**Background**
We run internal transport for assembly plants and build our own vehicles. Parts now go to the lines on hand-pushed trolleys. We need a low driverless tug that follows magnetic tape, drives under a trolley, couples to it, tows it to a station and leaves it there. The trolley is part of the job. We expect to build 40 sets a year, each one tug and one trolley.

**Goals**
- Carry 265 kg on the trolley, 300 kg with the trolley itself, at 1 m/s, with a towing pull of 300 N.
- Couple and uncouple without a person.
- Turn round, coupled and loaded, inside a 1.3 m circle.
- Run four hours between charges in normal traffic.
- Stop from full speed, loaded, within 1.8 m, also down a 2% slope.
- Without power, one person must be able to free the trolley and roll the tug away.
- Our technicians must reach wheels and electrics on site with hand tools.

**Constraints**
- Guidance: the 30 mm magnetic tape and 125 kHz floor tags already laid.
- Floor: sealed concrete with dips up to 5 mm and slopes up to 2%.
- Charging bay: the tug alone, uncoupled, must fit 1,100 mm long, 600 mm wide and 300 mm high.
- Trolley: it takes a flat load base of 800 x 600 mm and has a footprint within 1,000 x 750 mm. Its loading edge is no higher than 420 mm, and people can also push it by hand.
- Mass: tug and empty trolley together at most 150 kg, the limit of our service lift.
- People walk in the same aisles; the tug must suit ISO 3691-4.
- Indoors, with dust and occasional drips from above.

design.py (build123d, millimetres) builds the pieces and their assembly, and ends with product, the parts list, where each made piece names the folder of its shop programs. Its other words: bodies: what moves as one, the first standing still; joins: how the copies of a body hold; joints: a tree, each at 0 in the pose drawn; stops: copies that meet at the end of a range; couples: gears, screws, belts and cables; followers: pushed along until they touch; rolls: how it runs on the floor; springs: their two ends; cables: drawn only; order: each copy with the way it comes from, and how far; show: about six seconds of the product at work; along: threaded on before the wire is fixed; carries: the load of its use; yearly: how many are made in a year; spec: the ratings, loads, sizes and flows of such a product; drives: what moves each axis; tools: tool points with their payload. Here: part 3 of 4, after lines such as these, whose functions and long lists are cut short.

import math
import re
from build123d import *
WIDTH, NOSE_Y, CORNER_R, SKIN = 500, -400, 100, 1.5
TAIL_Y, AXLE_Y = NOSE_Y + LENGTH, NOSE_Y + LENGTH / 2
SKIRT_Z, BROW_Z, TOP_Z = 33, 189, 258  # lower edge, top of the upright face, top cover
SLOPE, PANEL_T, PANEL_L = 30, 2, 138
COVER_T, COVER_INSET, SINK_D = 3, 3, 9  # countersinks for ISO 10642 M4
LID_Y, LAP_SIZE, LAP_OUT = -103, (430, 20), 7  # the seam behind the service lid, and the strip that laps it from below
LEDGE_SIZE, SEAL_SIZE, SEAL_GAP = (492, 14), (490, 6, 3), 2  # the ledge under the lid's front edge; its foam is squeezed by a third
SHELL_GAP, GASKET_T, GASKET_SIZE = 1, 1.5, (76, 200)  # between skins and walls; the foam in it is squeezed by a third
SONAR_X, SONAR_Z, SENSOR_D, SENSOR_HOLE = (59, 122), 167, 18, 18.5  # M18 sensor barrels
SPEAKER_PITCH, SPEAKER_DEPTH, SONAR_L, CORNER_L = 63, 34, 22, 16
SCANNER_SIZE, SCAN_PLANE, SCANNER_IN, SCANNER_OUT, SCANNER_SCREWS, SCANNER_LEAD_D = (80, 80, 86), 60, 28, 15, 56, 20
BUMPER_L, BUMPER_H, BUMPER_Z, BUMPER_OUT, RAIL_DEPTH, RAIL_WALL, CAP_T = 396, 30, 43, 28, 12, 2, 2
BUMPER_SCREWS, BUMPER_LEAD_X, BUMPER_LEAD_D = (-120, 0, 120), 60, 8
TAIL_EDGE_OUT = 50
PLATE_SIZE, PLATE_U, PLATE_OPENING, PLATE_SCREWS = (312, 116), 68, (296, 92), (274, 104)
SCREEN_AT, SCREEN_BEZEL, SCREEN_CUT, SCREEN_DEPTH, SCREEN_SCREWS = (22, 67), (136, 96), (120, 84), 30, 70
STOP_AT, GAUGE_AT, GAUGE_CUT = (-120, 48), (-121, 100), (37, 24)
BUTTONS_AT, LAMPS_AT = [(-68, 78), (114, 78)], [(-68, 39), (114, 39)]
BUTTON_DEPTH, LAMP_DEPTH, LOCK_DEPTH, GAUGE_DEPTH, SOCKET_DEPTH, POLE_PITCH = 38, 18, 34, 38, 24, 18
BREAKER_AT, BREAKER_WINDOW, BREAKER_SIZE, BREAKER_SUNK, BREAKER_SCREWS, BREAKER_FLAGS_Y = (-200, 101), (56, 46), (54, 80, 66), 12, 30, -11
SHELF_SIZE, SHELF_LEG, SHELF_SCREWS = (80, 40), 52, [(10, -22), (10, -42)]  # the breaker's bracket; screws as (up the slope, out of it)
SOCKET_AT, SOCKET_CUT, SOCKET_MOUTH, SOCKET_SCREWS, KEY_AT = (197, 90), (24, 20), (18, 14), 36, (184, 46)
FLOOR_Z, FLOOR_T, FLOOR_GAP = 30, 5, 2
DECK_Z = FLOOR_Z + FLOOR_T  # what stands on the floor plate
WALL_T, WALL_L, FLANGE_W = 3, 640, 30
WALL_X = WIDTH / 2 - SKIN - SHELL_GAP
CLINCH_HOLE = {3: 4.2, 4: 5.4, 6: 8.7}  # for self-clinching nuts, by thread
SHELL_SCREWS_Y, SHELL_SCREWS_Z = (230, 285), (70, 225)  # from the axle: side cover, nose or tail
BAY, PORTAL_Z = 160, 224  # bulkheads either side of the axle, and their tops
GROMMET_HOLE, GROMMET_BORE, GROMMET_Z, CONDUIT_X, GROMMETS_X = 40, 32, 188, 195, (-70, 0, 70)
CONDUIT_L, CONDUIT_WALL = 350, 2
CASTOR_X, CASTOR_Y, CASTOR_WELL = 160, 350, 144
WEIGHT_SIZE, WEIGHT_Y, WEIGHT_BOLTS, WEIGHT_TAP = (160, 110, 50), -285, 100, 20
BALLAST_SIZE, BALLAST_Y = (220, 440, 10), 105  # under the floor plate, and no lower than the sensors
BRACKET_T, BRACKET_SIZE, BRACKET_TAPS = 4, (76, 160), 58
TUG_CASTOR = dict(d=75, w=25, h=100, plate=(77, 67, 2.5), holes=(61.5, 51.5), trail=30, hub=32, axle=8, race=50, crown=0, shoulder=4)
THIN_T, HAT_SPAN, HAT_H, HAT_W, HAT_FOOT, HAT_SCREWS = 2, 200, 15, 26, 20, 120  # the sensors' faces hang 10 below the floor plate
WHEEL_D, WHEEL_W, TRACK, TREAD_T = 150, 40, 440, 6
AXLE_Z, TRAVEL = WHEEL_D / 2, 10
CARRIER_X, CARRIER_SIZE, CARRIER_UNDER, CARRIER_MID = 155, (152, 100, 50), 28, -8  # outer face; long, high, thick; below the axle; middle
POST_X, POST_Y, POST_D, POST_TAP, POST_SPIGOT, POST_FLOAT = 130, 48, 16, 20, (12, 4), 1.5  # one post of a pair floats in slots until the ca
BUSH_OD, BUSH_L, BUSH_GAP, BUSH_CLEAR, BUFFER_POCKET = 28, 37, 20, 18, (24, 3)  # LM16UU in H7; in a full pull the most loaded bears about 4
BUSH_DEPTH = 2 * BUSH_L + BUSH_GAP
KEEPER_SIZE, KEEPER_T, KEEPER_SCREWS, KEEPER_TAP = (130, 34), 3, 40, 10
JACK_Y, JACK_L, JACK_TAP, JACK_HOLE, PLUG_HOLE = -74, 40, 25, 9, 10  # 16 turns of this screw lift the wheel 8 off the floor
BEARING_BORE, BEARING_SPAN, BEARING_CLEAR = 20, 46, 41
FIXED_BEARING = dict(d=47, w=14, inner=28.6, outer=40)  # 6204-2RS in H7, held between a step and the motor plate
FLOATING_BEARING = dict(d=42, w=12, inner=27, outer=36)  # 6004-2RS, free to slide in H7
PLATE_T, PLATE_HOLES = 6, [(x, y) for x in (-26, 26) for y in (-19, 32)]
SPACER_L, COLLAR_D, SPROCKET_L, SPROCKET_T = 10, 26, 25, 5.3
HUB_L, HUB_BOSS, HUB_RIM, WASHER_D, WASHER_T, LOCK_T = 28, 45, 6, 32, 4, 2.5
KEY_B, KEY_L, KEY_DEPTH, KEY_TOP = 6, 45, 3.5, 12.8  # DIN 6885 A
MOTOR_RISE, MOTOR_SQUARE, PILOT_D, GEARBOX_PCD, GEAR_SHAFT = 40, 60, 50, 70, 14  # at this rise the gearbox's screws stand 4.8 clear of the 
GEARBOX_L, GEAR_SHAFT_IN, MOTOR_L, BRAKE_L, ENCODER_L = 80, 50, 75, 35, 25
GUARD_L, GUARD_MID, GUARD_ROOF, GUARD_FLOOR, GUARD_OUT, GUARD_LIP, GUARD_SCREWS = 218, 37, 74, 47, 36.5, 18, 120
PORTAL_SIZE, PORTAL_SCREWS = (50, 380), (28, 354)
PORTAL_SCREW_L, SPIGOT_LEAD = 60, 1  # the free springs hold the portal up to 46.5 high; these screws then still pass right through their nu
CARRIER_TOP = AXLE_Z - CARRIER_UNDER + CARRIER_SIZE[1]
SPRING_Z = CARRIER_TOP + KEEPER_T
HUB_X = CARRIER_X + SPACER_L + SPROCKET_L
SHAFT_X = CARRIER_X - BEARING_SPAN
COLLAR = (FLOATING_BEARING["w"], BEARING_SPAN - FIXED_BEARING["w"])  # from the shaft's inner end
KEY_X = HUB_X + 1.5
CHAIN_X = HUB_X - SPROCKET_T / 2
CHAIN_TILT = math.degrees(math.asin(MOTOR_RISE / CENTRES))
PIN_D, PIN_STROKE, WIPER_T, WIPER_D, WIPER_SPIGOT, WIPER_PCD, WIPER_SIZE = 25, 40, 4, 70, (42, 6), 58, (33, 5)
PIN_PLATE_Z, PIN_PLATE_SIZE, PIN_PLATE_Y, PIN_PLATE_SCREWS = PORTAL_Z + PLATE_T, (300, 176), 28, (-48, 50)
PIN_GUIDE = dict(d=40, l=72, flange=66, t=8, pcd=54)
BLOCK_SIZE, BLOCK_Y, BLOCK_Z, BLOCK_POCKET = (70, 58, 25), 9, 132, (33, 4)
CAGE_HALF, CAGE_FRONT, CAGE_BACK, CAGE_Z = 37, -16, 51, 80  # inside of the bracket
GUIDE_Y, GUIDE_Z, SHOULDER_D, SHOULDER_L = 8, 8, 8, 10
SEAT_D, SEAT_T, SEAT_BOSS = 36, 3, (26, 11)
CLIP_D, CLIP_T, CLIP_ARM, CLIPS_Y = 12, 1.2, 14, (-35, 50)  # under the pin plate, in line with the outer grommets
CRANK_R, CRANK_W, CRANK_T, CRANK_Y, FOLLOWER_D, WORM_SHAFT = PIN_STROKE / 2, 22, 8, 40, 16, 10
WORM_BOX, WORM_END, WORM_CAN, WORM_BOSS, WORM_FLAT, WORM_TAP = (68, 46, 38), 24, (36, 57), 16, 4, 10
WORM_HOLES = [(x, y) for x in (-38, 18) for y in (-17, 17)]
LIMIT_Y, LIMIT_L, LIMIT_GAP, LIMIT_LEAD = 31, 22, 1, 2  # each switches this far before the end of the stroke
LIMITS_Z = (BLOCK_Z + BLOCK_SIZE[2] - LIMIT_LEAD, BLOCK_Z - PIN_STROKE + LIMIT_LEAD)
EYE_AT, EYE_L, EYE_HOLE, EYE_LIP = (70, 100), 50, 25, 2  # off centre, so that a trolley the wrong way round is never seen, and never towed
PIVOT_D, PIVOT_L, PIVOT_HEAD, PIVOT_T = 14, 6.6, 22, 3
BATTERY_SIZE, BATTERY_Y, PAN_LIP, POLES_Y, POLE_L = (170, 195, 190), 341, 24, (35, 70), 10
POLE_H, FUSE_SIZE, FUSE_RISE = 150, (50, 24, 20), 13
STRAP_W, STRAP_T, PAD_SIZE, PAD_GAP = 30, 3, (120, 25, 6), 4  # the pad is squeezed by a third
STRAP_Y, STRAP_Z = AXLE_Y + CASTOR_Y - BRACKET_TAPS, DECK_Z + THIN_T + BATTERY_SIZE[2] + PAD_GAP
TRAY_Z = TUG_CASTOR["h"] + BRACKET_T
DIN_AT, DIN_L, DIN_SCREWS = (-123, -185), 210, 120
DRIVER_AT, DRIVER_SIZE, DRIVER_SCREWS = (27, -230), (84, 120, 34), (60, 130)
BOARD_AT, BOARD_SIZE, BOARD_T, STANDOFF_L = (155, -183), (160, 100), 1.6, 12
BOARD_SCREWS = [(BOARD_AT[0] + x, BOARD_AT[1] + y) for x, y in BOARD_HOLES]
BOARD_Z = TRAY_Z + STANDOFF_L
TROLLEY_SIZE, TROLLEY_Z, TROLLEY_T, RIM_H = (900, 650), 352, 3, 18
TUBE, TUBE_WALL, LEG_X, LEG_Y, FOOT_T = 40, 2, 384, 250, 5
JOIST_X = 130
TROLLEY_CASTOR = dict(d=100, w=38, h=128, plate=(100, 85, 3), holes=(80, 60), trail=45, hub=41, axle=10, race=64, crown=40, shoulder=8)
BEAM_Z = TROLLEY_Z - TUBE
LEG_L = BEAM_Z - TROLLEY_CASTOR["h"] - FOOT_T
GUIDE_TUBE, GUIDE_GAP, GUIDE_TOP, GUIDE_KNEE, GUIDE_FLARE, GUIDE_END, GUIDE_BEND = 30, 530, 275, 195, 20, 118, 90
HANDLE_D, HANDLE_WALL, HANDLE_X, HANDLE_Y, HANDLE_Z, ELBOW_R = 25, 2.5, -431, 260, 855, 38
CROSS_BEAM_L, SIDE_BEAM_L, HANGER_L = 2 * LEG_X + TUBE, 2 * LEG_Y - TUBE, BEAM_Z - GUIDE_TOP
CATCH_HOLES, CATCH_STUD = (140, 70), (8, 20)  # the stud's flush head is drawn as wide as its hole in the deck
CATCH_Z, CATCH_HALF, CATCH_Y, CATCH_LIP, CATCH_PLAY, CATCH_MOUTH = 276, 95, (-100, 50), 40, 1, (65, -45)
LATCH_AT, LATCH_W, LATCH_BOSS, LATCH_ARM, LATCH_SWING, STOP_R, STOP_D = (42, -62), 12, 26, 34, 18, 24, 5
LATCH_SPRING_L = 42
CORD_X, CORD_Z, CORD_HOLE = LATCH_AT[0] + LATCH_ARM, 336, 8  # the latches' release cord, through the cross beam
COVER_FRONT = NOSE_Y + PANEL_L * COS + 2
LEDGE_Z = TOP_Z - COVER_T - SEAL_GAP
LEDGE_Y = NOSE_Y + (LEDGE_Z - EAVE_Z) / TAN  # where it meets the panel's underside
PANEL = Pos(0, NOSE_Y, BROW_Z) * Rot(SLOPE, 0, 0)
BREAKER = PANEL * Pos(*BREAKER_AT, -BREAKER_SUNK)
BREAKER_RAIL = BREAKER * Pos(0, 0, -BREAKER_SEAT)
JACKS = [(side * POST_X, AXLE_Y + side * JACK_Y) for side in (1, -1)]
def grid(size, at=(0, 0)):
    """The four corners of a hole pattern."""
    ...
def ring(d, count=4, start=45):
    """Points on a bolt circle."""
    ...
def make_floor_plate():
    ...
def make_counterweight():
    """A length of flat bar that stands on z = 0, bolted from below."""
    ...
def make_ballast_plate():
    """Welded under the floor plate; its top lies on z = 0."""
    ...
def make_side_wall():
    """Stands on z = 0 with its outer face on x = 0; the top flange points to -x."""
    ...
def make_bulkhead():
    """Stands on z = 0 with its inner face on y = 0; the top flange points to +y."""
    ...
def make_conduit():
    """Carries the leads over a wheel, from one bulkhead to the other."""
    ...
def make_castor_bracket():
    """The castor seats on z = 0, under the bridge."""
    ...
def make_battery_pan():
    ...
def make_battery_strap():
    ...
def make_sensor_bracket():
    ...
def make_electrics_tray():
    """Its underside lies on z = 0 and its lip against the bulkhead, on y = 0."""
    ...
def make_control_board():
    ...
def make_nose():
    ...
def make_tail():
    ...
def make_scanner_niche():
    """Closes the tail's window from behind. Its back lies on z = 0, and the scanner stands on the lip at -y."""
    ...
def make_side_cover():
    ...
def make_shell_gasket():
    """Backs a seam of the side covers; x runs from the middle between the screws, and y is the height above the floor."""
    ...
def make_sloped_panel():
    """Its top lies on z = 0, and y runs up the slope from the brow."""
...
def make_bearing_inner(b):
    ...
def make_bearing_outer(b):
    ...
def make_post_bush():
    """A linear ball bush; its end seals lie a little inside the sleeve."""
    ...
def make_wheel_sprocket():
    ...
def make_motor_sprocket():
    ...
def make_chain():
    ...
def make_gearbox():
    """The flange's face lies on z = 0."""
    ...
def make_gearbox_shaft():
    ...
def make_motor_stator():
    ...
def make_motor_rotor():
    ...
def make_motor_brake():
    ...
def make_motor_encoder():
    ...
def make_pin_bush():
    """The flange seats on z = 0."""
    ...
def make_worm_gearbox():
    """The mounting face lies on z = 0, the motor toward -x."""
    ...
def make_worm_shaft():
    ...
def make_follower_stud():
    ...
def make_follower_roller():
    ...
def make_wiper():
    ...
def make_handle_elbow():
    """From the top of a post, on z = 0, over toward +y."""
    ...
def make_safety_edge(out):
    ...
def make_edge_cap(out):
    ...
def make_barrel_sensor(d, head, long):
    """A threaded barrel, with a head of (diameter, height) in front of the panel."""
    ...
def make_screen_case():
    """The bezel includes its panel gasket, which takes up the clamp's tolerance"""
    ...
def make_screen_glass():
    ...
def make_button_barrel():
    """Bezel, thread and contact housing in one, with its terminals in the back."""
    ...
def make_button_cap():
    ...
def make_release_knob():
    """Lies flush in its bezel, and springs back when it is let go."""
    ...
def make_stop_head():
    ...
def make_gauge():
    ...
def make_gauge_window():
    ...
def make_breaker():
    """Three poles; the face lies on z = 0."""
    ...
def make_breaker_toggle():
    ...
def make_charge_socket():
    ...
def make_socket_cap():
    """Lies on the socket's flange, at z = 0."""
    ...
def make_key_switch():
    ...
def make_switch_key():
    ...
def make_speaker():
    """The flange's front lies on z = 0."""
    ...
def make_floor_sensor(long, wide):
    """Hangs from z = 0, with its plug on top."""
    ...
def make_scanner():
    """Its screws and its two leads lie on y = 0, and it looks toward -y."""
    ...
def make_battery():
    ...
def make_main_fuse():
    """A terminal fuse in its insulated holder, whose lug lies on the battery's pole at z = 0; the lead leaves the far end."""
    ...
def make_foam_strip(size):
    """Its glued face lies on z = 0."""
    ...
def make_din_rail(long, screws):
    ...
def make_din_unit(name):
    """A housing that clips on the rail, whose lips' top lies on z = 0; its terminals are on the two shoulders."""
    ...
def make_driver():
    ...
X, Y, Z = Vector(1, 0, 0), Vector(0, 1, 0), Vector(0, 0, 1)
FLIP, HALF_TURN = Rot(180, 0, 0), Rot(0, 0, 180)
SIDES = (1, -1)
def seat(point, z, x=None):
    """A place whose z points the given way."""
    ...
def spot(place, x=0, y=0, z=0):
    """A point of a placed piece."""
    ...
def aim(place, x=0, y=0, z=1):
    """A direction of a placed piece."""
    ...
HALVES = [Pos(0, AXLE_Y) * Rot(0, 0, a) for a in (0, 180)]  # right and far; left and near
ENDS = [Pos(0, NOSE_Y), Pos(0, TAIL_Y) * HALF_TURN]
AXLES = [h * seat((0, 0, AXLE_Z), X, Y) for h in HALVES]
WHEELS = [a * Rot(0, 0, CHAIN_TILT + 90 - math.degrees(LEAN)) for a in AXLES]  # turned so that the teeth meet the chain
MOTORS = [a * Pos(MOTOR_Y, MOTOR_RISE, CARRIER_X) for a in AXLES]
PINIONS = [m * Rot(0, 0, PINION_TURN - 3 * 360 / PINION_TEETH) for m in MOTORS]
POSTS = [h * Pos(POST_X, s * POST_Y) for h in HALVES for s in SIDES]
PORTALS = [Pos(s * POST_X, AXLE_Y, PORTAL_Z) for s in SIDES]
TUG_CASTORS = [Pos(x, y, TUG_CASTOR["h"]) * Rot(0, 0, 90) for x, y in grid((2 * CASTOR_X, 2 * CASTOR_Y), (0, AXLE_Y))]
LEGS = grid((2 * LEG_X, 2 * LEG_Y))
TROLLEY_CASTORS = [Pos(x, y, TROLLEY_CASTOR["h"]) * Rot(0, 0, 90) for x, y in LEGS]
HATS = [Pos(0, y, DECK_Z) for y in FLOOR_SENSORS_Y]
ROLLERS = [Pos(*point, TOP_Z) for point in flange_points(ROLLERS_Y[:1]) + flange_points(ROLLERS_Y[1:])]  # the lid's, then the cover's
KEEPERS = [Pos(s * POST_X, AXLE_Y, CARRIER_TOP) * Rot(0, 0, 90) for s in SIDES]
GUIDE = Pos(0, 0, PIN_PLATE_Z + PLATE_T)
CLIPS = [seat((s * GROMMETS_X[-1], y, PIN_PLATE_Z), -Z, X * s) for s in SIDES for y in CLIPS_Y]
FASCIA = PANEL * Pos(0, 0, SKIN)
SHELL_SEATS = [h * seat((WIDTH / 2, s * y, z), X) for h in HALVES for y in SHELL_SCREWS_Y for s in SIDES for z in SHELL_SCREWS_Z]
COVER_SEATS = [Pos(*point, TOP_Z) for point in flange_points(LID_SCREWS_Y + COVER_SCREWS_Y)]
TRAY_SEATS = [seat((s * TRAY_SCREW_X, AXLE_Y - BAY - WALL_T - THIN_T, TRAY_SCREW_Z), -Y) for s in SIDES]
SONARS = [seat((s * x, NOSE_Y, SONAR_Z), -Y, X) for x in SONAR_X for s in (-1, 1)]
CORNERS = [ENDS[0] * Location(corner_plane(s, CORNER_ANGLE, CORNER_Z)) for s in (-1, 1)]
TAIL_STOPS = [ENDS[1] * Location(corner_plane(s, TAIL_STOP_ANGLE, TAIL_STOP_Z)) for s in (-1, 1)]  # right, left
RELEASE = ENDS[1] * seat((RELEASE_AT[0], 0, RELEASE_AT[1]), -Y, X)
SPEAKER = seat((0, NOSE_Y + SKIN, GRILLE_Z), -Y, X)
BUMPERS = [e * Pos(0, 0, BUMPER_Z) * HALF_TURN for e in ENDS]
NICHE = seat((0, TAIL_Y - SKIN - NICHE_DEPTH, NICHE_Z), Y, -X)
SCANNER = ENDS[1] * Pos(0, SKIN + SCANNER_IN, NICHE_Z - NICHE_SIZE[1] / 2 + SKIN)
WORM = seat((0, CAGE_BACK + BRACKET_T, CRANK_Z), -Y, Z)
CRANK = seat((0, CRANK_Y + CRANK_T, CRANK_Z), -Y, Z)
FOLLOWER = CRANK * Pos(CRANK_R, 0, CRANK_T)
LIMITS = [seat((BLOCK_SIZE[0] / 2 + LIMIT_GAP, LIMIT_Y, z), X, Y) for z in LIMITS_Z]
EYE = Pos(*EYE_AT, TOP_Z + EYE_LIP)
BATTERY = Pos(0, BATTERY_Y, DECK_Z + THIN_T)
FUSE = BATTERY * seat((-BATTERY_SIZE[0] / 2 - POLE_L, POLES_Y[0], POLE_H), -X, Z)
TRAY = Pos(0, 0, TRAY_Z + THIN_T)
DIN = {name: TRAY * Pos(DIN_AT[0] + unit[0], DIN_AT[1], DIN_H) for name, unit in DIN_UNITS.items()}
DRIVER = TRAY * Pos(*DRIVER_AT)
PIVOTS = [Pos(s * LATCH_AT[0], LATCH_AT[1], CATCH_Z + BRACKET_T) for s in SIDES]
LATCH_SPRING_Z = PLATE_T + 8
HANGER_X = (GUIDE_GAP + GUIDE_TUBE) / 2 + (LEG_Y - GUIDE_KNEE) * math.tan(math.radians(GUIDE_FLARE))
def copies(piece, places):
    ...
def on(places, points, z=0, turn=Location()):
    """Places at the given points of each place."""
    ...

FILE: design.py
if __name__ == "__main__":
    HERE, ORIGIN = [Location()], [(0, 0)]
    m3x6, m4x6, m4x8, m4x10 = (make_button_screw(*size) for size in ((3, 6), (4, 6), (4, 8), (4, 10)))
    clinch_m4, nut_m8, nut_m18, nut_m22 = make_clinch_nut(4), make_lock_nut(8), make_nut(SENSOR_D, 22, 4), make_ring(28, 22, 5)
    sonar, barrel, cap = make_barrel_sensor(SENSOR_D, (22, 3), SONAR_L), make_button_barrel(), make_button_cap()
    assembly = Compound(children=[
        Pos(0, AXLE_Y, FLOOR_Z) * make_floor_plate(),  # Floor plate-1
        *copies(make_side_wall(), on(HALVES, [(WALL_X, 0)], DECK_Z)),  # Side wall
        *copies(make_bulkhead(), on(HALVES, [(0, BAY)], DECK_Z)),  # Bulkhead
        *copies(make_castor_bracket(), on(TUG_CASTORS, ORIGIN, 0, Rot(0, 0, -90))),  # Castor bracket
        Pos(0, BATTERY_Y, DECK_Z) * make_battery_pan(),  # Battery pan-1
        Pos(0, WEIGHT_Y, DECK_Z) * make_counterweight(),  # Counterweight-1
        Pos(0, BALLAST_Y, FLOOR_Z) * make_ballast_plate(),  # Ballast plate-1
        *copies(make_bolt(8, 20), on(HERE, grid((WEIGHT_BOLTS, 0), (0, WEIGHT_Y))[::2], FLOOR_Z, FLIP)),  # Counterweight bolt
        *copies(make_clinch_nut(6), on(ROLLERS, ORIGIN, -COVER_T, FLIP) + on(PORTALS, grid(PORTAL_SCREWS), -WALL_T, FLIP)),  # Clinch nut
        *copies(clinch_m4, on(SHELL_SEATS, ORIGIN, -SKIN - SHELL_GAP - WALL_T, FLIP)),  # Shell nut
        *copies(clinch_m4, on(COVER_SEATS, ORIGIN, -COVER_T - WALL_T, FLIP)),  # Cover nut
        *copies(clinch_m4, on(TRAY_SEATS, ORIGIN, -THIN_T - WALL_T, FLIP)),  # Bulkhead nut
        *copies(make_grommet(GROMMET_HOLE, GROMMET_BORE, WALL_T, 2.5, 1.2),
                [h * seat((x, BAY, GROMMET_Z), Y) for h, more in zip(HALVES, ((), GROMMETS_X)) for x in (-CONDUIT_X, *more, CONDUIT_X)]),  # Grommet
        *copies(make_conduit(), [seat((s * CONDUIT_X, AXLE_Y - CONDUIT_L / 2, GROMMET_Z), Y) for s in (-1, 1)]),  # Conduit
        *copies(make_castor_plate(TUG_CASTOR), TUG_CASTORS),  # Castor plate
        *copies(make_castor_fork(TUG_CASTOR), TUG_CASTORS),  # Castor fork
        *copies(make_castor_wheel(TUG_CASTOR), on(TUG_CASTORS, [(-TUG_CASTOR["trail"], 0)], TUG_CASTOR["d"] / 2 - TUG_CASTOR["h"])),  # Castor wheel
        *copies(make_bolt(8, 20), on(TUG_CASTORS, grid(TUG_CASTOR["holes"]), -TUG_CASTOR["plate"][2], FLIP)),  # Castor bolt
        *copies(nut_m8, on(TUG_CASTORS, grid(TUG_CASTOR["holes"]), BRACKET_T)),  # Castor nut

        *copies(make_post(), on(POSTS, ORIGIN, DECK_Z)),  # Post
        *copies(make_flanged_screw(), on(POSTS, ORIGIN, FLOOR_Z, FLIP) + on(POSTS, ORIGIN, PIN_PLATE_Z)),  # Post screw
        *copies(make_buffer_ring(), on(POSTS, ORIGIN, DECK_Z) + on(POSTS, ORIGIN, SPRING_Z + TRAVEL)),  # Buffer ring
        *copies(make_wheel_spring(), on(POSTS, ORIGIN, SPRING_Z)),  # Wheel spring
        *copies(make_spring_guide(), on(POSTS, ORIGIN, PORTAL_Z)),  # Spring guide
        *copies(make_portal(), PORTALS),  # Portal
        *copies(make_bolt(6, PORTAL_SCREW_L), on(PORTALS, grid(PORTAL_SCREWS), PLATE_T)),  # Portal screw

        *copies(make_carrier(), on(AXLES, ORIGIN, CARRIER_X)),  # Carrier
        *copies(make_post_bush(), on(POSTS, ORIGIN, CARRIER_TOP - BUSH_L)),  # Upper bush
        *copies(make_post_bush(), on(POSTS, ORIGIN, CARRIER_TOP - BUSH_DEPTH)),  # Lower bush
        *copies(make_bush_spacer(), on(POSTS, ORIGIN, CARRIER_TOP - BUSH_DEPTH + BUSH_L)),  # Bush spacer
        *copies(make_keeper_plate(), KEEPERS),  # Keeper plate
        *copies(make_cap_screw(5, 10), on(KEEPERS, grid((KEEPER_SCREWS, 0))[::2], KEEPER_T)),  # Keeper screw
        *copies(make_set_screw(8, JACK_L), on(HERE, JACKS, AXLE_Z - CARRIER_UNDER + JACK_L)),  # Lifting screw
        *copies(make_bearing_outer(FIXED_BEARING), on(AXLES, ORIGIN, SHAFT_X + COLLAR[1])),  # Bearing outer ring
        *copies(make_bearing_inner(FIXED_BEARING), on(AXLES, ORIGIN, SHAFT_X + COLLAR[1])),  # Bearing inner ring
        *copies(make_bearing_outer(FLOATING_BEARING), on(AXLES, ORIGIN, SHAFT_X)),  # Floating bearing outer ring
        *copies(make_bearing_inner(FLOATING_BEARING), on(AXLES, ORIGIN, SHAFT_X)),  # Floating bearing inner ring
        *copies(make_wheel_shaft(), on(WHEELS, ORIGIN, SHAFT_X)),  # Wheel shaft
        *copies(make_motor_plate(), on(AXLES, ORIGIN, CARRIER_X)),  # Motor plate
        *copies(make_cap_screw(6, 16), on(AXLES, PLATE_HOLES, CARRIER_X + PLATE_T)),  # Motor plate screw
        *copies(make_gearbox(), MOTORS),  # Gearbox
        *copies(make_gearbox_shaft(), PINIONS),  # Gearbox shaft
        *copies(make_motor_stator(), on(MOTORS, ORIGIN, -GEARBOX_L)),  # Motor stator
        *copies(make_motor_rotor(), on(MOTORS, ORIGIN, -GEARBOX_L)),  # Motor rotor
        *copies(make_motor_brake(), on(MOTORS, ORIGIN, -GEARBOX_L - MOTOR_L)),  # Motor brake
        *copies(make_motor_encoder(), on(MOTORS, ORIGIN, -GEARBOX_L - MOTOR_L - BRAKE_L)),  # Motor encoder
        *copies(make_cap_screw(5, 16), on(MOTORS, ring(GEARBOX_PCD), PLATE_T)),  # Gearbox screw
        *copies(make_motor_sprocket(), on(PINIONS, ORIGIN, CHAIN_X - CARRIER_X)),  # Motor sprocket
        *copies(make_set_screw(5, 5), on(PINIONS, [(14, 0)], CHAIN_X - CARRIER_X - SPROCKET_L / 2, Rot(0, 90, 0))),  # Sprocket set screw
        *copies(make_shaft_spacer(), on(WHEELS, ORIGIN, CARRIER_X)),  # Shaft spacer
        *copies(make_key(), on(WHEELS, [(BEARING_BORE / 2 - KEY_DEPTH, 0)], KEY_X)),  # Wheel key
        *copies(make_wheel_sprocket(), on(WHEELS, ORIGIN, CHAIN_X)),  # Wheel sprocket
        *copies(make_chain(), on(AXLES, ORIGIN, CHAIN_X, Rot(0, 0, CHAIN_TILT))),  # Chain
        *copies(make_chain_guard(), on(AXLES, [(GUARD_MID, GUARD_ROOF)], CARRIER_X + PLATE_T)),  # Chain guard
        *copies(m4x8, on(AXLES, grid((GUARD_SCREWS, 0), (GUARD_MID, GUARD_ROOF + 12))[::2], CARRIER_X + PLATE_T + SKIN)),  # Guard screw
        *copies(make_wheel_hub(), on(WHEELS, ORIGIN, HUB_X)),  # Wheel hub
        *copies(make_wheel_tread(), on(WHEELS, ORIGIN, TRACK / 2)),  # Wheel tread
        *copies(make_wheel_washer(), on(WHEELS, ORIGIN, HUB_X + HUB_L)),  # Wheel washer
        *copies(make_ring(13.5, 8.7, LOCK_T), on(WHEELS, ORIGIN, HUB_X + HUB_L + WASHER_T)),  # Lock washer
        *copies(make_bolt(8, 20), on(WHEELS, ORIGIN, HUB_X + HUB_L + WASHER_T + LOCK_T)),  # Wheel bolt

        Pos(0, 0, PIN_PLATE_Z) * make_pin_plate(),  # Pin plate-1
        Location() * make_pin_bracket(),  # Pin bracket-1
        *copies(make_cap_screw(6, 12), on(HERE, [(s * POST_X, y) for s in SIDES for y in PIN_PLATE_SCREWS], PIN_PLATE_Z + PLATE_T)),  # Pin plate screw
        GUIDE * make_pin_guide(),  # Pin guide-1
        *copies(make_pin_bush(), [GUIDE * Pos(0, 0, PIN_GUIDE["t"]), GUIDE * Pos(0, 0, -PIN_GUIDE["l"]) * FLIP]),  # Pin bush
        *copies(make_cap_screw(5, 16), on([GUIDE], ring(PIN_GUIDE["pcd"]), PIN_GUIDE["t"])),  # Pin guide screw
        Pos(0, 0, BLOCK_Z + BLOCK_SIZE[2]) * make_tow_pin(),  # Tow pin-1
        Pos(0, 0, BLOCK_Z) * make_pin_block(),  # Pin block-1
        Pos(0, 0, BLOCK_Z + BLOCK_POCKET[1]) * FLIP * make_cap_screw(8, 25),  # Pin screw-1
        seat((-BLOCK_SIZE[0] / 2, GUIDE_Y, BLOCK_Z + GUIDE_Z), -X) * make_shoulder_screw(),  # Shoulder screw-1
        Pos(0, 0, DECK_Z) * make_spring_seat(),  # Spring seat-1
        Pos(0, 0, DECK_Z + SEAT_BOSS[1]) * make_button_screw(6, 16),  # Spring seat screw-1
        Pos(0, 0, DECK_Z + SEAT_T) * make_pin_spring(),  # Pin spring-1
        WORM * make_worm_gearbox(),  # Pin motor-1
        WORM * make_worm_shaft(),  # Pin motor shaft-1
        *copies(make_button_screw(4, 12), on([WORM], WORM_HOLES, BRACKET_T)),  # Pin motor screw
        CRANK * make_crank(),  # Crank-1
        CRANK * seat((-CRANK_W / 2, 0, CRANK_T / 2), -X) * make_set_screw(4, 6),  # Crank set screw-1
        FOLLOWER * make_follower_stud(),  # Follower stud-1
        FOLLOWER * make_follower_roller(),  # Follower roller-1
        *copies(make_ring(8, 0, LIMIT_L), LIMITS),  # Limit switch
        *copies(make_nut(8, 13, 4), [seat((CAGE_HALF + BRACKET_T, LIMIT_Y, z), X, Y) for z in LIMITS_Z]),  # Limit switch nut
        EYE * FLIP * make_ring(SENSOR_D, 0, EYE_L),  # Trolley sensor-1
        *copies(nut_m18, [Pos(*EYE_AT, PIN_PLATE_Z) * FLIP, Pos(*EYE_AT, PIN_PLATE_Z + PLATE_T)]),  # Trolley sensor nut
        *copies(make_cable_clip(), CLIPS),  # Cable clip
        *copies(m4x8, on(CLIPS, [(CLIP_ARM, 0)], 2 * CLIP_T)),  # Cable clip screw

        *copies(make_sensor_bracket(), HATS),  # Sensor bracket
        *copies(make_floor_sensor(168, 24), on(HATS[:2], ORIGIN, HAT_H)),  # Tape sensor
        HATS[2] * Pos(0, 0, HAT_H) * make_floor_sensor(140, 40),  # Tag reader-1
        *copies(m4x8, on(HATS, grid((HAT_SCREWS, 0))[::2], HAT_H + THIN_T)),  # Sensor screw
        *copies(m4x6, on(HATS, grid((HAT_SPAN + HAT_FOOT + 6, 0))[::2], THIN_T)),  # Sensor bracket screw
        BATTERY * make_battery(),  # Battery-1
        FUSE * make_main_fuse(),  # Main fuse-1
        FUSE * Pos(0, 0, 3) * make_cap_screw(6, 12),  # Fuse screw-1
        Pos(0, STRAP_Y, TRAY_Z) * make_battery_strap(),  # Battery strap-1
        Pos(0, STRAP_Y, STRAP_Z) * make_foam_strip(PAD_SIZE),  # Strap pad-1
        *copies(m4x8, [Pos(s * CASTOR_X, STRAP_Y, TRAY_Z + STRAP_T) for s in SIDES]),  # Strap screw
        Pos(0, AXLE_Y - BAY - WALL_T, TRAY_Z) * make_electrics_tray(),  # Electrics tray-1
        *copies(m4x8, on([TRAY], [(s * CASTOR_X, AXLE_Y - CASTOR_Y + BRACKET_TAPS) for s in SIDES]) + TRAY_SEATS),  # Tray screw
        *copies(clinch_m4, on([TRAY], grid(DRIVER_SCREWS, DRIVER_AT) + grid((DIN_SCREWS, 0), DIN_AT)[::2], -THIN_T, FLIP)),  # Tray nut
        TRAY * Pos(*DIN_AT) * make_din_rail(DIN_L, DIN_SCREWS),  # Mounting rail-1
        *copies(m4x6, on([TRAY], grid((DIN_SCREWS, 0), DIN_AT)[::2], 1)),  # Mounting rail screw
        DIN["contactor"] * make_din_unit("contactor"),  # Contactor-1
        DIN["block"] * make_din_unit("block"),  # Terminal block-1
        DIN["converter"] * make_din_unit("converter"),  # Converter-1
        DIN["relay"] * make_din_unit("relay"),  # Safety relay-1
        DRIVER * make_driver(),  # Servo driver-1
        *copies(m4x8, on([DRIVER], grid(DRIVER_SCREWS), 3)),  # Driver screw
        *copies(make_ring(CLINCH_HOLE[3], 3, STANDOFF_L), on([TRAY], BOARD_SCREWS, -THIN_T)),  # Standoff
        Pos(*BOARD_AT, BOARD_Z) * make_control_board(),  # Control board-1
        *copies(m3x6, on(HERE, BOARD_SCREWS, BOARD_Z + BOARD_T)),  # Board screw

        ENDS[0] * make_nose(),  # Nose-1
        PANEL * make_sloped_panel(),  # Sloped panel-1
        Pos(0, LEDGE_Y, LEDGE_Z) * make_drip_ledge(),  # Drip ledge-1
        Pos(0, COVER_FRONT + 1 + SEAL_SIZE[1] / 2, LEDGE_Z) * FLIP * make_foam_strip(SEAL_SIZE),  # Lid seal-1
        PANEL * Pos(*BREAKER_AT, -PANEL_T) * make_breaker_seal(),  # Breaker seal-1
        *copies(make_clinch_nut(3), on([PANEL], grid(PLATE_SCREWS, (0, PLATE_U)) + grid((SOCKET_SCREWS, 0), SOCKET_AT)[::2], -PANEL_T, FLIP)),  # Panel nut
        BREAKER_RAIL * make_breaker_bracket(),  # Breaker bracket-1
        *copies(m4x6, [BREAKER_RAIL * seat((2 * WALL_T - WALL_X - BREAKER_AT[0], *at), X) for at in SHELF_SCREWS]),  # Breaker bracket screw
        BREAKER_RAIL * make_din_rail(BREAKER_SIZE[0] + 10, BREAKER_SCREWS),  # Breaker rail-1
        BREAKER * make_breaker(),  # Breaker-1
        BREAKER * make_breaker_toggle(),  # Breaker toggle-1
        *copies(m4x6, on([BREAKER_RAIL], grid((BREAKER_SCREWS, 0))[::2], 1)),  # Breaker screw
        PANEL * Pos(*SOCKET_AT) * make_charge_socket(),  # Charge socket-1
        PANEL * Pos(*SOCKET_AT, 3) * make_socket_cap(),  # Socket cap-1
        *copies(make_button_screw(3, 8), on([PANEL], grid((SOCKET_SCREWS, 0), SOCKET_AT)[::2], 3)),  # Socket screw
        PANEL * Pos(*KEY_AT) * make_key_switch(),  # Key switch-1
        PANEL * Pos(*KEY_AT) * Rot(0, 0, -25) * make_switch_key(),  # Key-1
        PANEL * Pos(*KEY_AT, -PANEL_T) * FLIP * make_nut(19, 22, 4),  # Key switch nut-1
        PANEL * make_control_plate(),  # Control plate-1
        *copies(m3x6, on([FASCIA], grid(PLATE_SCREWS, (0, PLATE_U)))),  # Control plate screw
        FASCIA * Pos(*SCREEN_AT) * make_screen_case(),  # Touchscreen-1
        FASCIA * Pos(*SCREEN_AT) * make_screen_glass(),  # Touchscreen glass-1
        FASCIA * Pos(*SCREEN_AT, -SCREEN_DEPTH) * make_screen_clamp(),  # Screen clamp-1
        *copies(m4x8, on([FASCIA], grid((SCREEN_SCREWS, 0), SCREEN_AT)[::2], -SCREEN_DEPTH - SKIN, FLIP)),  # Screen clamp screw
        FASCIA * Pos(*GAUGE_AT) * make_gauge(),  # Battery gauge-1
        FASCIA * Pos(*GAUGE_AT) * make_gauge_window(),  # Battery gauge window-1
        *copies(barrel, [FASCIA * Pos(*STOP_AT), *TAIL_STOPS]),  # Emergency stop
        *copies(make_stop_head(), [FASCIA * Pos(*STOP_AT), *TAIL_STOPS]),  # Emergency stop head
        FASCIA * Pos(*BUTTONS_AT[0]) * barrel,  # Reset button-1
        FASCIA * Pos(*BUTTONS_AT[0]) * cap,  # Reset button cap-1
        FASCIA * Pos(*BUTTONS_AT[1]) * barrel,  # Start button-1
        FASCIA * Pos(*BUTTONS_AT[1]) * cap,  # Start button cap-1
        RELEASE * barrel,  # Brake release-1
        RELEASE * make_release_knob(),  # Brake release knob-1
        *copies(nut_m22, on([PANEL], [STOP_AT, *BUTTONS_AT], 0, FLIP) + on(TAIL_STOPS, ORIGIN, -SKIN - 1, FLIP) + on([RELEASE], ORIGIN, -SKIN, FLIP)),  # Button nut
        *copies(make_barrel_sensor(8, (10, 2), LAMP_DEPTH), on([FASCIA], LAMPS_AT)),  # Pilot lamp
        *copies(make_nut(8, 10, 2), on([PANEL], LAMPS_AT, 0, FLIP)),  # Pilot lamp nut
        *copies(sonar, SONARS[:2]),  # Inner sonar
        *copies(sonar, SONARS[2:]),  # Outer sonar
        *copies(make_barrel_sensor(SENSOR_D, (22, 7), CORNER_L), CORNERS),  # Corner sensor
        *copies(nut_m18, on(SONARS, ORIGIN, -SKIN, FLIP) + on(CORNERS, ORIGIN, -SKIN - 0.62, FLIP)),  # Sensor nut
        *copies(make_weld_stud(), on([SPEAKER], grid((SPEAKER_PITCH, SPEAKER_PITCH)), 0, FLIP)),  # Speaker stud
        SPEAKER * make_speaker(),  # Speaker-1
        *copies(make_nut(3), on([SPEAKER], grid((SPEAKER_PITCH, SPEAKER_PITCH)), -2, FLIP)),  # Speaker nut
        ENDS[1] * make_tail(),  # Tail-1
        NICHE * make_scanner_niche(),  # Scanner niche-1
        SCANNER * make_scanner(),  # Laser scanner-1
        *copies(m4x8, on([SCANNER], grid((SCANNER_SCREWS, 0))[::2], -SKIN, FLIP)),  # Scanner screw
        *copies(make_bumper_rail(), BUMPERS),  # Bumper rail
        *copies(m4x10, [b * seat((x, RAIL_WALL, 0), Y) for b in BUMPERS for x in BUMPER_SCREWS]),  # Bumper screw
        *copies(make_lock_nut(4), [b * seat((x, -SKIN, 0), -Y, X) for b in BUMPERS for x in BUMPER_SCREWS]),  # Bumper nut
        *copies(make_grommet(BUMPER_LEAD_D, 5, SKIN + RAIL_WALL, 2, 0.7), [b * seat((-BUMPER_LEAD_X, -SKIN, 0), Y) for b in BUMPERS]),  # Edge grommet
        BUMPERS[0] * make_safety_edge(BUMPER_OUT),  # Safety edge-1
        BUMPERS[1] * make_safety_edge(TAIL_EDGE_OUT),  # Tail safety edge-1
        *copies(make_edge_cap(BUMPER_OUT), [BUMPERS[0] * Rot(0, a, 0) * Pos(BUMPER_L / 2, 0) for a in (0, 180)]),  # Edge cap
        *copies(make_edge_cap(TAIL_EDGE_OUT), [BUMPERS[1] * Rot(0, a, 0) * Pos(BUMPER_L / 2, 0) for a in (0, 180)]),  # Tail edge cap
        *copies(make_shell_gasket(), [h * seat((WALL_X, s * sum(SHELL_SCREWS_Y) / 2, 0), X, Y) for h in HALVES for s in SIDES]),  # Shell gasket
        *copies(make_side_cover(), [h * seat((WIDTH / 2 - SKIN, 0, 0), X, Y) for h in HALVES]),  # Side cover
        *copies(m4x10, SHELL_SEATS),  # Shell screw
        Pos(0, 0, TOP_Z) * make_top_cover(),  # Top cover-1
        Pos(0, LID_Y - LAP_OUT, TOP_Z - COVER_T) * make_lap_strip(),  # Lap strip-1
        Pos(0, 0, TOP_Z) * make_service_lid(),  # Service lid-1
        *copies(make_hole_plug(), on(HERE, JACKS, TOP_Z)),  # Hole plug
        *copies(make_countersunk_screw(4, 10), COVER_SEATS),  # Cover screw
        *copies(clinch_m4, on(HERE, ring(WIPER_PCD), TOP_Z - COVER_T, FLIP)),  # Wiper flange nut
        Pos(*EYE_AT, TOP_Z) * FLIP * make_grommet(EYE_HOLE, SENSOR_D, COVER_T, EYE_LIP, 1.2),  # Sensor grommet-1
        Pos(0, 0, TOP_Z) * make_wiper_flange(),  # Wiper flange-1
        Pos(0, 0, TOP_Z - WIPER_SPIGOT[1]) * make_wiper(),  # Wiper-1
        *copies(m4x10, on(HERE, ring(WIPER_PCD), TOP_Z + WIPER_T)),  # Wiper flange screw
        *copies(make_guide_roller(), ROLLERS),  # Guide roller
        *copies(make_pivot_bush(), ROLLERS + PIVOTS),  # Pivot bush
        *copies(make_button_screw(6, 20), on(ROLLERS, ORIGIN, PIVOT_L + PIVOT_T)),  # Roller screw
        *copies(make_button_screw(6, 25), on(PIVOTS, ORIGIN, -BRACKET_T, FLIP)),  # Latch screw
        *copies(make_lock_nut(6), on(PIVOTS, ORIGIN, PIVOT_L + PIVOT_T)),  # Latch nut

        Pos(0, 0, TROLLEY_Z) * make_trolley_deck(),  # Trolley deck-1
        *copies(make_cross_beam(), [seat((-LEG_X - TUBE / 2, s * LEG_Y, BEAM_Z + TUBE / 2), X, Y) for s in (-1, 1)]),  # Cross beam
        *copies(make_side_beam(), [seat((s * x, TUBE / 2 - LEG_Y, BEAM_Z + TUBE / 2), Y, X) for x in (LEG_X, JOIST_X) for s in (-1, 1)]),  # Side beam
        *copies(make_tube_plug(), [seat((CROSS_BEAM_L / 2, s * LEG_Y, BEAM_Z + TUBE / 2), X, Y) for s in (-1, 1)]),  # Tube plug
        *copies(make_grommet(CORD_HOLE, 5, TUBE_WALL, 2, 0.7),
                [seat((x, s * TUBE / 2 - LEG_Y, CORD_Z), Y * -s) for s in SIDES for x in (-CORD_X, CORD_X)]),  # Cord grommet
        *copies(make_leg(), on(HERE, LEGS, BEAM_Z - LEG_L)),  # Leg
        *copies(make_foot_plate(), on(HERE, LEGS, TROLLEY_CASTOR["h"])),  # Foot plate
        *copies(make_gusset(), [seat((x, y, TROLLEY_Z), Y * -math.copysign(1, x), X * math.copysign(1, x))
                                for x, y in grid((2 * LEG_X + TUBE, 2 * LEG_Y + TUBE + TROLLEY_T))]),  # Gusset
        *copies(make_rail_hanger(), [Pos(x, y, GUIDE_TOP) * Rot(0, 0, -math.copysign(GUIDE_FLARE, x * y))
                                     for x, y in grid((2 * HANGER_X, 2 * LEG_Y))]),  # Rail hanger
        *copies(make_guide_rail(), [Rot(0, 0, a) * Pos((GUIDE_GAP + GUIDE_TUBE) / 2, 0, GUIDE_TOP - GUIDE_TUBE / 2) for a in (180, 0)]),  # Guide rail
        *copies(make_handle_post(), [Pos(HANDLE_X, s * HANDLE_Y, TROLLEY_Z + TROLLEY_T) for s in (-1, 1)]),  # Handle post
        *copies(make_handle_elbow(), [Pos(HANDLE_X, s * HANDLE_Y, HANDLE_Z - ELBOW_R) * Rot(0, 0, 90 + 90 * s) for s in (-1, 1)]),  # Handle elbow
        seat((HANDLE_X, ELBOW_R - HANDLE_Y, HANDLE_Z), Y, X) * make_handle_bar(),  # Handle bar-1
        *copies(make_castor_plate(TROLLEY_CASTOR), TROLLEY_CASTORS),  # Trolley castor plate
        *copies(make_castor_fork(TROLLEY_CASTOR), TROLLEY_CASTORS),  # Trolley castor fork
        *copies(make_castor_wheel(TROLLEY_CASTOR),
                on(TROLLEY_CASTORS, [(-TROLLEY_CASTOR["trail"], 0)], TROLLEY_CASTOR["d"] / 2 - TROLLEY_CASTOR["h"])),  # Trolley castor wheel
        *copies(make_bolt(8, 20), on(TROLLEY_CASTORS, grid(TROLLEY_CASTOR["holes"]), -TROLLEY_CASTOR["plate"][2], FLIP)),  # Trolley castor bolt
        *copies(nut_m8, on(TROLLEY_CASTORS, grid(TROLLEY_CASTOR["holes"]), FOOT_T)),  # Trolley castor nut
        Pos(0, 0, CATCH_Z) * make_catch(),  # Catch-1
        *copies(make_ring(CATCH_STUD[0], 0, CATCH_STUD[1]), on(HERE, grid(CATCH_HOLES)[1:3], TROLLEY_Z + TROLLEY_T, FLIP)),  # Catch stud
        *copies(nut_m8, on(HERE, grid(CATCH_HOLES)[1:3], TROLLEY_Z - BRACKET_T, FLIP)),  # Catch nut
        *copies(make_latch(), [p * Pos(0, 0, PLATE_T / 2) * Rot(0, a, 0) for p, a in zip(PIVOTS, (0, 180))]),  # Latch
        *copies(make_spring_pin(STOP_D, 10), [p * Pos(s * x, y, -BRACKET_T) for p, s in zip(PIVOTS, SIDES) for x, y in latch_stops()]),  # Latch stop
        *copies(make_cap_screw(4, 20), [p * Pos(s * LATCH_ARM, 0, 20.5) for p, s in zip(PIVOTS, SIDES)]),  # Latch spring screw
        *copies(make_cap_screw(4, 25), [p * Pos(s * LATCH_ARM, LATCH_SPRING_L + 4, 21) for p, s in zip(PIVOTS, SIDES)]),  # Catch spring screw
        *copies(make_nut(4), [p * Pos(s * LATCH_ARM, y, z) for y, z in ((0, PLATE_T), (LATCH_SPRING_L + 4, 0)) for p, s in zip(PIVOTS, SIDES)]),  # Jam nut
        *copies(make_latch_spring(), [p * seat((s * LATCH_ARM, 2, LATCH_SPRING_Z), Y) for p, s in zip(PIVOTS, SIDES)]),  # Latch spring

        Pos(*EYE_AT, TROLLEY_Z) * FLIP * make_ring(50, 0, 5),  # Reflector-1
    ])


# ======================================================================== product

def some(name, *numbers):
    return [f"{name}-{n}" for n in numbers]


def every(name, count):
    return some(name, *range(1, count + 1))


def share(name, count, k):
    """The k-th set, from 1, of count copies."""
    return some(name, *range(count * (k - 1) + 1, count * k + 1))


def made(name, material, finish, **more):
    return {name: {"folder": name.lower().replace(" ", "_"), "material": material, "finish": finish, **more}}


def bought(name, unit, material, finish, grams, *threads, **more):
    return {name: {"bought": unit, "material": material, "finish": finish, "grams": grams, **({"threads": list(threads)} if threads else {}), **more}}


def standard(size, *names, **more):
    return {name: {"bought": size, **more} for name in names}


def thread(d, pitch, z0, z1, at=(0, 0), male=False):
    return {"male": male, "d": d, "pitch": pitch, "from": [*at, z0], "to": [*at, z1]}


def taps(d, pitch, points, z0, z1):
    return [thread(d, pitch, z0, z1, p) for p in points]


def put(names, way=Z, travel=40, **more):
    return {"put": [names] if isinstance(names, str) else list(names), "from": list(way), "travel": travel, **more}


def lead_in(name, *moves):
    """The straight moves that take a piece from its place outward."""
    return {"put": [name], "path": [list(move) for move in moves]}


def first(*names):
    return {"put": list(names)}


def group(name, steps, way=Z, travel=300):
    return [{"group": name, "steps": steps}, put("@" + name, way, travel)]


def hinge(name, parent, child, place, axis=(0, 0, 1), **more):
    return {"name": name, "type": "hinge", "on": parent, "moves": child, "at": spot(place), "axis": aim(place, *axis), **more}


S235, DC01, ALLOY = "mild steel S235", "steel DC01", "aluminium 6061-T6"
WHITE, BLACK, GREY, TROLLEY_PAINT, ZINC = "#e6e8e4 paint", "#161b20 paint", "dark grey paint", "#5c5a4d paint", "zinc steel"
GEARMOTOR = "planetary gearbox 10:1 with brushless servo motor 24 V 200 W 3000 rpm 0.64 N m, 2500-line encoder, 60 frame, spring brake for stops from speed, 0.4 N m"
SMALL_CASTOR = "swivel castor 100 high, wheel 75 x 25 polyurethane, plate 77 x 67, 75 kg"
LARGE_CASTOR = "swivel castor, top plate 100 x 85, 100 x 38 crowned polyamide wheel on a ball bearing, 45 trail, 200 kg"
WORM_MOTOR = "self-locking worm gear motor 24 V 0.9 A, 20 rpm, 4 N m, 68 x 46, 10 mm D shaft in ball bearings, 250 N side load"
SCREEN, GAUGE = "touchscreen panel 4.3 inch, 24 V 3 W, RS-485", "battery gauge 24 V, LED bar, snap-in 37 x 24, with a fused lead"
BREAKER_UNIT, KEY_SWITCH = "miniature circuit breaker, 3 poles with a feed comb, 32 A, 60 V DC, DIN rail", "panel key switch 19 mm, 2 positions, 1 NO, 3 A"
STOP_UNIT = "one-piece emergency stop button 22 mm, 38 mm head, twist release, 2 NC, 6 A"
AMBER_UNIT, GREEN_UNIT = "one-piece push button 22 mm, amber, 1 NO, 6 A", "one-piece push button 22 mm, green, 1 NO, 6 A"
RELEASE_UNIT = "one-piece push button 22 mm, blue, flush, momentary (hold to run), 1 NO + 1 NC, 6 A"
SONAR_UNIT, BARREL_THREAD = "ultrasonic sensor M18, 24 V 0.5 W, 0.2 to 2.5 m, RS-485", thread(22, 1.5, 0, -14, male=True)

PIECES = {
    **made("Floor plate", S235, GREY),
    **made("Side wall", S235, GREY),
    **made("Bulkhead", S235, GREY),
    **made("Conduit", "PVC", "grey plastic"),
    **made("Castor bracket", S235, GREY),
    **made("Battery pan", S235, GREY),
    **made("Counterweight", S235, GREY),
    **made("Ballast plate", S235, GREY),
    **made("Battery strap", S235, ZINC),
    **made("Sensor bracket", "aluminium 5052-H32", "aluminium"),
    **made("Electrics tray", DC01, ZINC),
    **made("Control board", "FR4", "green plastic"),
    **made("Nose", DC01, WHITE),
    **made("Tail", DC01, WHITE),
    **made("Side cover", DC01, WHITE),
    **made("Sloped panel", DC01, WHITE),
    **made("Control plate", DC01, WHITE),
    **made("Scanner niche", DC01, WHITE),
    **made("Drip ledge", DC01, WHITE),
    **made("Breaker bracket", S235, ZINC),
    **made("Breaker seal", "foam", "#8d9092 plastic"),
    **made("Shell gasket", "foam", "black rubber"),
    **made("Screen clamp", DC01, ZINC),
    **made("Top cover", S235, BLACK),
    **made("Lap strip", DC01, BLACK),
    **made("Service lid", S235, BLACK),
    **made("Guide roller", "acetal (POM)", "black plastic"),
    **made("Pivot bush", "free-cutting steel 11SMnPb30", ZINC),
    **made("Bumper rail", "aluminium 6063-T6", "aluminium"),
    **made("Carrier", ALLOY, "aluminium"),
    **made("Bush spacer", "acetal (POM)", "white plastic"),
    **made("Keeper plate", S235, ZINC),
    **made("Motor plate", S235, ZINC),
    **made("Chain guard", DC01, ZINC),
    **made("Wheel shaft", "steel C45", "blackened steel"),
    **made("Shaft spacer", "free-cutting steel 11SMnPb30", ZINC),
    **made("Wheel washer", "free-cutting steel 11SMnPb30", ZINC),
    **made("Wheel hub", "steel C45", "dark grey steel"),
    **made("Wheel tread", "TPU", "#8a9a4a plastic"),  # hot-cast polyurethane, 92 Shore A, bonded to the primed hub
    **made("Post", "hardened shaft steel", "ground steel"),
    **made("Buffer ring", "rubber NR", "black rubber"),
    **made("Spring guide", "acetal (POM)", "white plastic"),
    **made("Wheel spring", "spring steel", "blackened steel"),
    **made("Portal", S235, ZINC),
    **made("Pin plate", S235, ZINC),
    **made("Pin bracket", S235, ZINC),
    **made("Pin guide", "free-cutting steel 11SMnPb30", "blackened steel"),
    **made("Tow pin", "hardened shaft steel", "ground steel"),
    **made("Pin block", "steel C45", "blackened steel"),
    **made("Crank", S235, "blackened steel"),
    **made("Pin spring", "spring steel", "blackened steel"),
    **made("Spring seat", "free-cutting steel 11SMnPb30", ZINC),
    **made("Wiper flange", ALLOY, "black anodised aluminium"),
    **{k: v for name in ("Trolley deck", "Foot plate", "Gusset", "Cross beam", "Side beam", "Leg", "Rail hanger", "Guide rail")
       for k, v in made(name, S235, TROLLEY_PAINT).items()},
    **made("Handle post", S235, TROLLEY_PAINT),
    **made("Handle bar", S235, TROLLEY_PAINT),
    **made("Catch", S235, BLACK),
    **made("Latch", "steel C45", "blackened steel"),
    **made("Latch spring", "spring steel", "steel"),

    # Every screw that has no nylon-collar nut, jam nut or lock washer goes in with medium threadlocker.
    **standard("ISO4017 M8x20", "Castor bolt", "Wheel bolt", "Trolley castor bolt", "Counterweight bolt"),
    **standard(f"ISO4017 M6x{PORTAL_SCREW_L}", "Portal screw"),
    **standard("ISO7040 M8", "Castor nut", "Catch nut", "Trolley castor nut"),
    **standard("ISO7040 M6", "Latch nut"),
    **standard("ISO10511 M4", "Bumper nut"),
    **standard("CLINCH M6", "Clinch nut"),
    **standard("CLINCH M4", "Shell nut", "Cover nut", "Bulkhead nut", "Tray nut", "Wiper flange nut"),
    **standard("CLINCH M3", "Panel nut"),
    **standard("STANDOFF M3x12", "Standoff"),
    **standard("ISO7380 M6x25", "Latch screw"),
    **standard("ISO7380 M6x20", "Roller screw"),
    **standard("ISO7380 M6x16", "Spring seat screw"),
    **standard("ISO7380 M4x12", "Pin motor screw"),
    **standard("ISO7380 M4x10", "Bumper screw", "Shell screw"),
    **standard("ISO7380 M4x10", "Wiper flange screw", finish="blackened steel"),
    **standard("ISO7380 M4x8", "Guard screw", "Sensor screw", "Driver screw", "Screen clamp screw",
               "Scanner screw", "Cable clip screw", "Strap screw", "Tray screw"),
    **standard("ISO7380 M4x6", "Sensor bracket screw", "Mounting rail screw", "Breaker screw", "Breaker bracket screw"),
    **standard("ISO7380 M3x8", "Socket screw", finish="blackened steel"),
    **standard("ISO7380 M3x6", "Board screw", "Control plate screw"),
    **standard("ISO10642 M4x10", "Cover screw", finish="blackened steel"),
    **standard("ISO4762 M8x25", "Pin screw"),
    **standard("ISO4762 M6x12", "Pin plate screw", "Fuse screw"),
    **standard("ISO4762 M6x16", "Motor plate screw"),
    **standard("ISO4762 M5x16", "Gearbox screw", "Pin guide screw"),
    **standard("ISO4762 M5x10", "Keeper screw"),
    **standard("ISO4762 M4x20", "Latch spring screw"),
    **standard("ISO4762 M4x25", "Catch spring screw"),
    **standard("ISO4026 M5x5", "Sprocket set screw"),
    **standard("ISO4026 M8x40", "Lifting screw"),  # parked; a nylon patch keeps it where it is set
    **standard("ISO4026 M4x6", "Crank set screw"),
    **standard("ISO4032 M4", "Jam nut"),
    **standard("ISO4032 M3", "Speaker nut"),
    **standard("BEARING 6204", "Bearing outer ring", "Bearing inner ring"),
    **standard("BEARING 6004", "Floating bearing outer ring", "Floating bearing inner ring"),
    **bought("Post screw", "flanged button head screw M8 x 16, ISO 7380-2, 10.9", "alloy steel 10.9", ZINC, 10, thread(8, 1.25, 0, -16, male=True)),
    **bought("Latch stop", "slotted spring pin ISO 8752 5 x 10, heavy duty", "spring steel", "blackened steel", 1),
    **bought("Shoulder screw", "shoulder screw 8 x 10, M6, ISO 7379, 12.9", "alloy steel 12.9", "blackened steel", 11, thread(6, 1, -2.6, -11, male=True)),
    **bought("Speaker stud", "weld stud M3 x 8, ISO 13918 PT", "mild steel", "steel", 0.5, thread(3, 0.5, 0.8, 8, male=True)),
    **bought("Catch stud", "flush-head self-clinching stud M8 x 20, for 3 mm sheet", "steel", ZINC, 8, thread(8, 1.25, TROLLEY_T, CATCH_STUD[1], male=True)),
    **bought("Lock washer", "wedge lock washer pair M8, DIN 25201", "steel", ZINC, 1.5),
    **bought("Wheel key", "parallel key DIN6885 A 6 x 6 x 45, steel C45", "steel C45", "bright steel", 12),
    **bought("Grommet", "rubber grommet for a 40 mm hole, 40 x 32, 3 mm panel", "rubber", "black rubber", 7),
    **bought("Edge grommet", "rubber grommet for an 8 mm hole, 8 x 5, 3.5 mm panel", "rubber", "black rubber", 0.3),
    **bought("Cord grommet", "rubber grommet for an 8 mm hole, 8 x 5, 2 mm panel", "rubber", "black rubber", 0.3),
    **bought("Sensor grommet", "rubber grommet for a 25 mm hole, 25 x 18, 3 mm panel", "rubber", "black rubber", 3),
    **bought("Strap pad", "self-adhesive EPDM foam strip 25 x 6, 120 long", "foam", "black rubber", 3),
    **bought("Lid seal", "self-adhesive EPDM foam strip 6 x 3, 490 long", "foam", "black rubber", 1.5),
    **bought("Hole plug", "hole plug 10 mm, flat head 13, panel 0.8 to 3.2", "PA6", "black plastic", 0.5),
    **bought("Cable clip", "nylon P-clip 12 mm, 10 wide, M4, black", "PA6", "black plastic", 1),
    **bought("Tube plug", "ribbed plug for square tube 40 x 2", "LDPE", "black plastic", 7),

    **bought("Castor plate", SMALL_CASTOR, ZINC, ZINC, 153),
    **bought("Castor fork", SMALL_CASTOR, ZINC, ZINC, 194),
    **bought("Castor wheel", SMALL_CASTOR, "polyurethane", "grey plastic", 87),
    **bought("Trolley castor plate", LARGE_CASTOR, ZINC, ZINC, 295),
    **bought("Trolley castor fork", LARGE_CASTOR, ZINC, ZINC, 304),
    **bought("Trolley castor wheel", LARGE_CASTOR, "PA6", "#5a5652 plastic", 240),
    **{k: v for name in ("Upper bush", "Lower bush")
       for k, v in bought(name, "linear ball bush 16 x 28 x 37, standard, 774 N", "bearing steel", "ground steel", 69).items()},
    **bought("Gearbox", GEARMOTOR, "steel", "aluminium", 950, *taps(5, 0.8, ring(GEARBOX_PCD), 0, -12)),
    **bought("Gearbox shaft", GEARMOTOR, "steel", "steel", 150),
    **bought("Motor stator", GEARMOTOR, "steel", "black paint", 850),
    **bought("Motor rotor", GEARMOTOR, "steel", "steel", 330),
    **bought("Motor brake", GEARMOTOR, "steel", "dark grey paint", 450),
    **bought("Motor encoder", GEARMOTOR, "PA6", "black plastic", 90),
    **bought("Motor sprocket", "sprocket 06B-1, 13 teeth, bore 14, keyway 5", "steel C45", "steel", 105,
             {"male": False, "d": 5, "pitch": 0.8, "from": [14, 0, -SPROCKET_L / 2], "to": [9.3, 0, -SPROCKET_L / 2]}),
    **bought("Wheel sprocket", "sprocket 06B-1, 26 teeth, bore 20, keyway 6", "steel C45", "steel", 430),
    **bought("Chain", "roller chain 06B-1, simplex, 44 pitches with a connecting link", "steel", "grey steel", 172),
    **bought("Pin bush", "flanged sintered bush 25 x 32 x 25, flange 39 x 3.5", "sintered bronze SINT-A50, oil-soaked", "bronze", 61),
    **bought("Pin motor", WORM_MOTOR, "zinc alloy", "zinc alloy", 590, *taps(4, 0.7, WORM_HOLES, 0, -WORM_TAP)),
    **bought("Pin motor shaft", WORM_MOTOR, "steel", "steel", 32),
    **bought("Follower stud", "cam follower 16 x 11, needle bearing, short stud M6 x 8", "bearing steel", "steel", 8, thread(6, 1, 0, -CRANK_T, male=True)),
    **bought("Follower roller", "cam follower 16 x 11, needle bearing, short stud M6 x 8", "bearing steel", "ground steel", 11),
    **bought("Wiper", "metal-cased rod wiper 25 x 33 x 5, NBR, for a 33 H8 seat", "rubber NBR", "black rubber", 2),
    **bought("Handle elbow", "butt-weld elbow 90 degrees, 25 x 2.5, long radius", S235, TROLLEY_PAINT, 85),

    **bought("Battery", "lithium iron phosphate battery pack 25.6 V 40 Ah, 60 A, with protection board, thermistor and covered terminals",
             "ABS", "#27508f plastic", 10000, {"male": False, "d": 6, "pitch": 1, "from": [-BATTERY_SIZE[0] / 2 - POLE_L, POLES_Y[0], POLE_H],
                                               "to": [2 - BATTERY_SIZE[0] / 2, POLES_Y[0], POLE_H]}),
    **bought("Main fuse", "battery terminal fuse 40 A, 58 V DC, in an insulated holder, M6", "PA6", "red plastic", 60),
    **bought("Contactor", "DC contactor 80 A, 60 V, with a mirror contact, coil 24 V DC 3 W, DIN rail", "PA6", "dark grey plastic", 380),
    **bought("Terminal block", "distribution terminal block 80 A, 0 V, DIN rail", "PA6", "blue plastic", 70),
    **bought("Converter", "DC-DC converter 18 to 36 V in, 24 V 5 A out, fused, remote on/off, DIN rail", "PC", "grey plastic", 170),
    **bought("Safety relay", "modular programmable safety relay 24 V 7 W, PL e, 20 inputs, 4 inputs for 8.2 kilohm edges, speed and direction monitor "
             "for 2 encoders, 12 outputs of 2 A with coil clamps, manual reset, DIN rail, 90 wide", "PA6", "yellow plastic", 520),
    **bought("Mounting rail", f"DIN rail EN 60715 35 x 7.5, {DIN_L} long", ZINC, ZINC, 72),
    **bought("Breaker rail", "DIN rail EN 60715 35 x 7.5, 64 long", ZINC, ZINC, 22),
    **bought("Servo driver", "two-channel servo driver 24 V, 2 x 15 A, 2 x 35 A peak, separate 24 V 0.4 A logic supply, two-channel STO, fault contact, "
             "soft start, brake chopper, encoder outputs, CAN", "aluminium", "#2255c4 paint", 520),
    **bought("Tape sensor", "magnetic guide sensor, 16 points, 24 V 1 W, RS-485", "aluminium",
             "black paint", 190, *taps(4, 0.7, grid((HAT_SCREWS, 0))[::2], 0, -8)),
    **bought("Tag reader", "RFID floor tag reader 125 kHz, 24 V 1.5 W, RS-485", "ABS", "grey plastic", 210, *taps(4, 0.7, grid((HAT_SCREWS, 0))[::2], 0, -8)),
    **bought("Laser scanner", "safety laser scanner 24 V 6 W, IEC 61496 type 3, PL d, 3 m protective field, switched fields, OSSD pair", "PC",
             "#e0b81c plastic", 500, *taps(4, 0.7, grid((SCANNER_SCREWS, 0))[::2], 0, 8)),
    **bought("Limit switch", "inductive limit switch M8 x 22, flush, 2 mm, 24 V, PNP", "brass", "nickel", 12,
             thread(8, 1, 0, LIMIT_L, male=True)),  # the steel block passes 1 from its face
    **bought("Limit switch nut", "thin nut M8 x 1", "brass", "nickel", 3, thread(8, 1, 0, 4)),
    **bought("Trolley sensor", "retro-reflective photoelectric sensor M18, 24 V 0.5 W, PNP", "PBT", "black plastic", 30, thread(18, 1, 0, EYE_L, male=True)),
    **bought("Inner sonar", SONAR_UNIT, "PBT", "black plastic", 20, thread(18, 1, 0, -SONAR_L, male=True)),
    **bought("Outer sonar", SONAR_UNIT, "PBT", "white plastic", 20, thread(18, 1, 0, -SONAR_L, male=True)),
    **bought("Corner sensor", "photoelectric obstacle sensor M18, 24 V 0.5 W, 0.4 m", "PBT", "#33352f plastic", 20, thread(18, 1, 0, -CORNER_L, male=True)),
    **{k: v for name in ("Sensor nut", "Trolley sensor nut")
       for k, v in bought(name, "panel nut M18 x 1", "PA6", "black plastic", 1, thread(18, 1, 0, 4)).items()},
    **bought("Reflector", "self-adhesive reflector 50 mm", "acrylic", "white plastic", 10),
    **bought("Safety edge", "safety edge 30 x 16, EPDM, 8.2 kilohm, 24 V", "rubber EPDM", "#2a2a2c rubber", 210),
    **bought("Edge cap", "safety edge end cap 30 x 28", "rubber EPDM", "black rubber", 4),
    **bought("Tail safety edge", "safety edge 30 x 38, EPDM, 8.2 kilohm, 24 V", "rubber EPDM", "#2a2a2c rubber", 340),
    **bought("Tail edge cap", "safety edge end cap 30 x 50", "rubber EPDM", "black rubber", 9),
    **bought("Speaker", "full-range loudspeaker 78 x 78 x 34, 8 ohm, 10 W, shielded", ZINC, "black paint", 180),
    **bought("Touchscreen", SCREEN, "ABS", "#26282b plastic", 260, *taps(4, 0.7, grid((SCREEN_SCREWS, 0))[::2], -SCREEN_DEPTH, 8 - SCREEN_DEPTH)),
    **bought("Touchscreen glass", SCREEN, "glass", "#48558c plastic", 25),
    **bought("Battery gauge", GAUGE, "ABS", "#0f1c14 plastic", 35),
    **bought("Battery gauge window", GAUGE, "PC", "#1f8a3c plastic", 1),
    **bought("Breaker", BREAKER_UNIT, "PA6", "#c9cccb plastic", 310),
    **bought("Breaker toggle", BREAKER_UNIT, "PA6", "black plastic", 4),
    **bought("Charge socket", "flanged charging socket, 3 touch-proof contacts (plus, minus, pilot with an 8.2 kilohm end resistor), 30 V 32 A", "PA6", "black plastic", 18),
    **bought("Socket cap", "rubber dust cap for the charging socket", "rubber", "black rubber", 2),
    **bought("Key switch", KEY_SWITCH, "zinc alloy", "black plastic", 30, thread(19, 1, 0, -14, male=True)),
    **bought("Key", KEY_SWITCH, "brass", "nickel", 4),
    **bought("Key switch nut", "panel nut M19 x 1", "brass", "nickel", 4, thread(19, 1, 0, 4)),
    **bought("Emergency stop", STOP_UNIT, "PA6", "black plastic", 14, BARREL_THREAD),
    **bought("Emergency stop head", STOP_UNIT, "PA6", "#dc4a3c plastic", 12),
    **bought("Reset button", AMBER_UNIT, "zinc alloy", "#6b563c paint", 20, BARREL_THREAD),
    **bought("Reset button cap", AMBER_UNIT, "PC", "#d8964a plastic", 3),
    **bought("Start button", GREEN_UNIT, "PA6", "#14602f plastic", 12, BARREL_THREAD),
    **bought("Start button cap", GREEN_UNIT, "PC", "#1f9a50 plastic", 3),
    **bought("Brake release", RELEASE_UNIT, "PA6", "black plastic", 14, BARREL_THREAD),
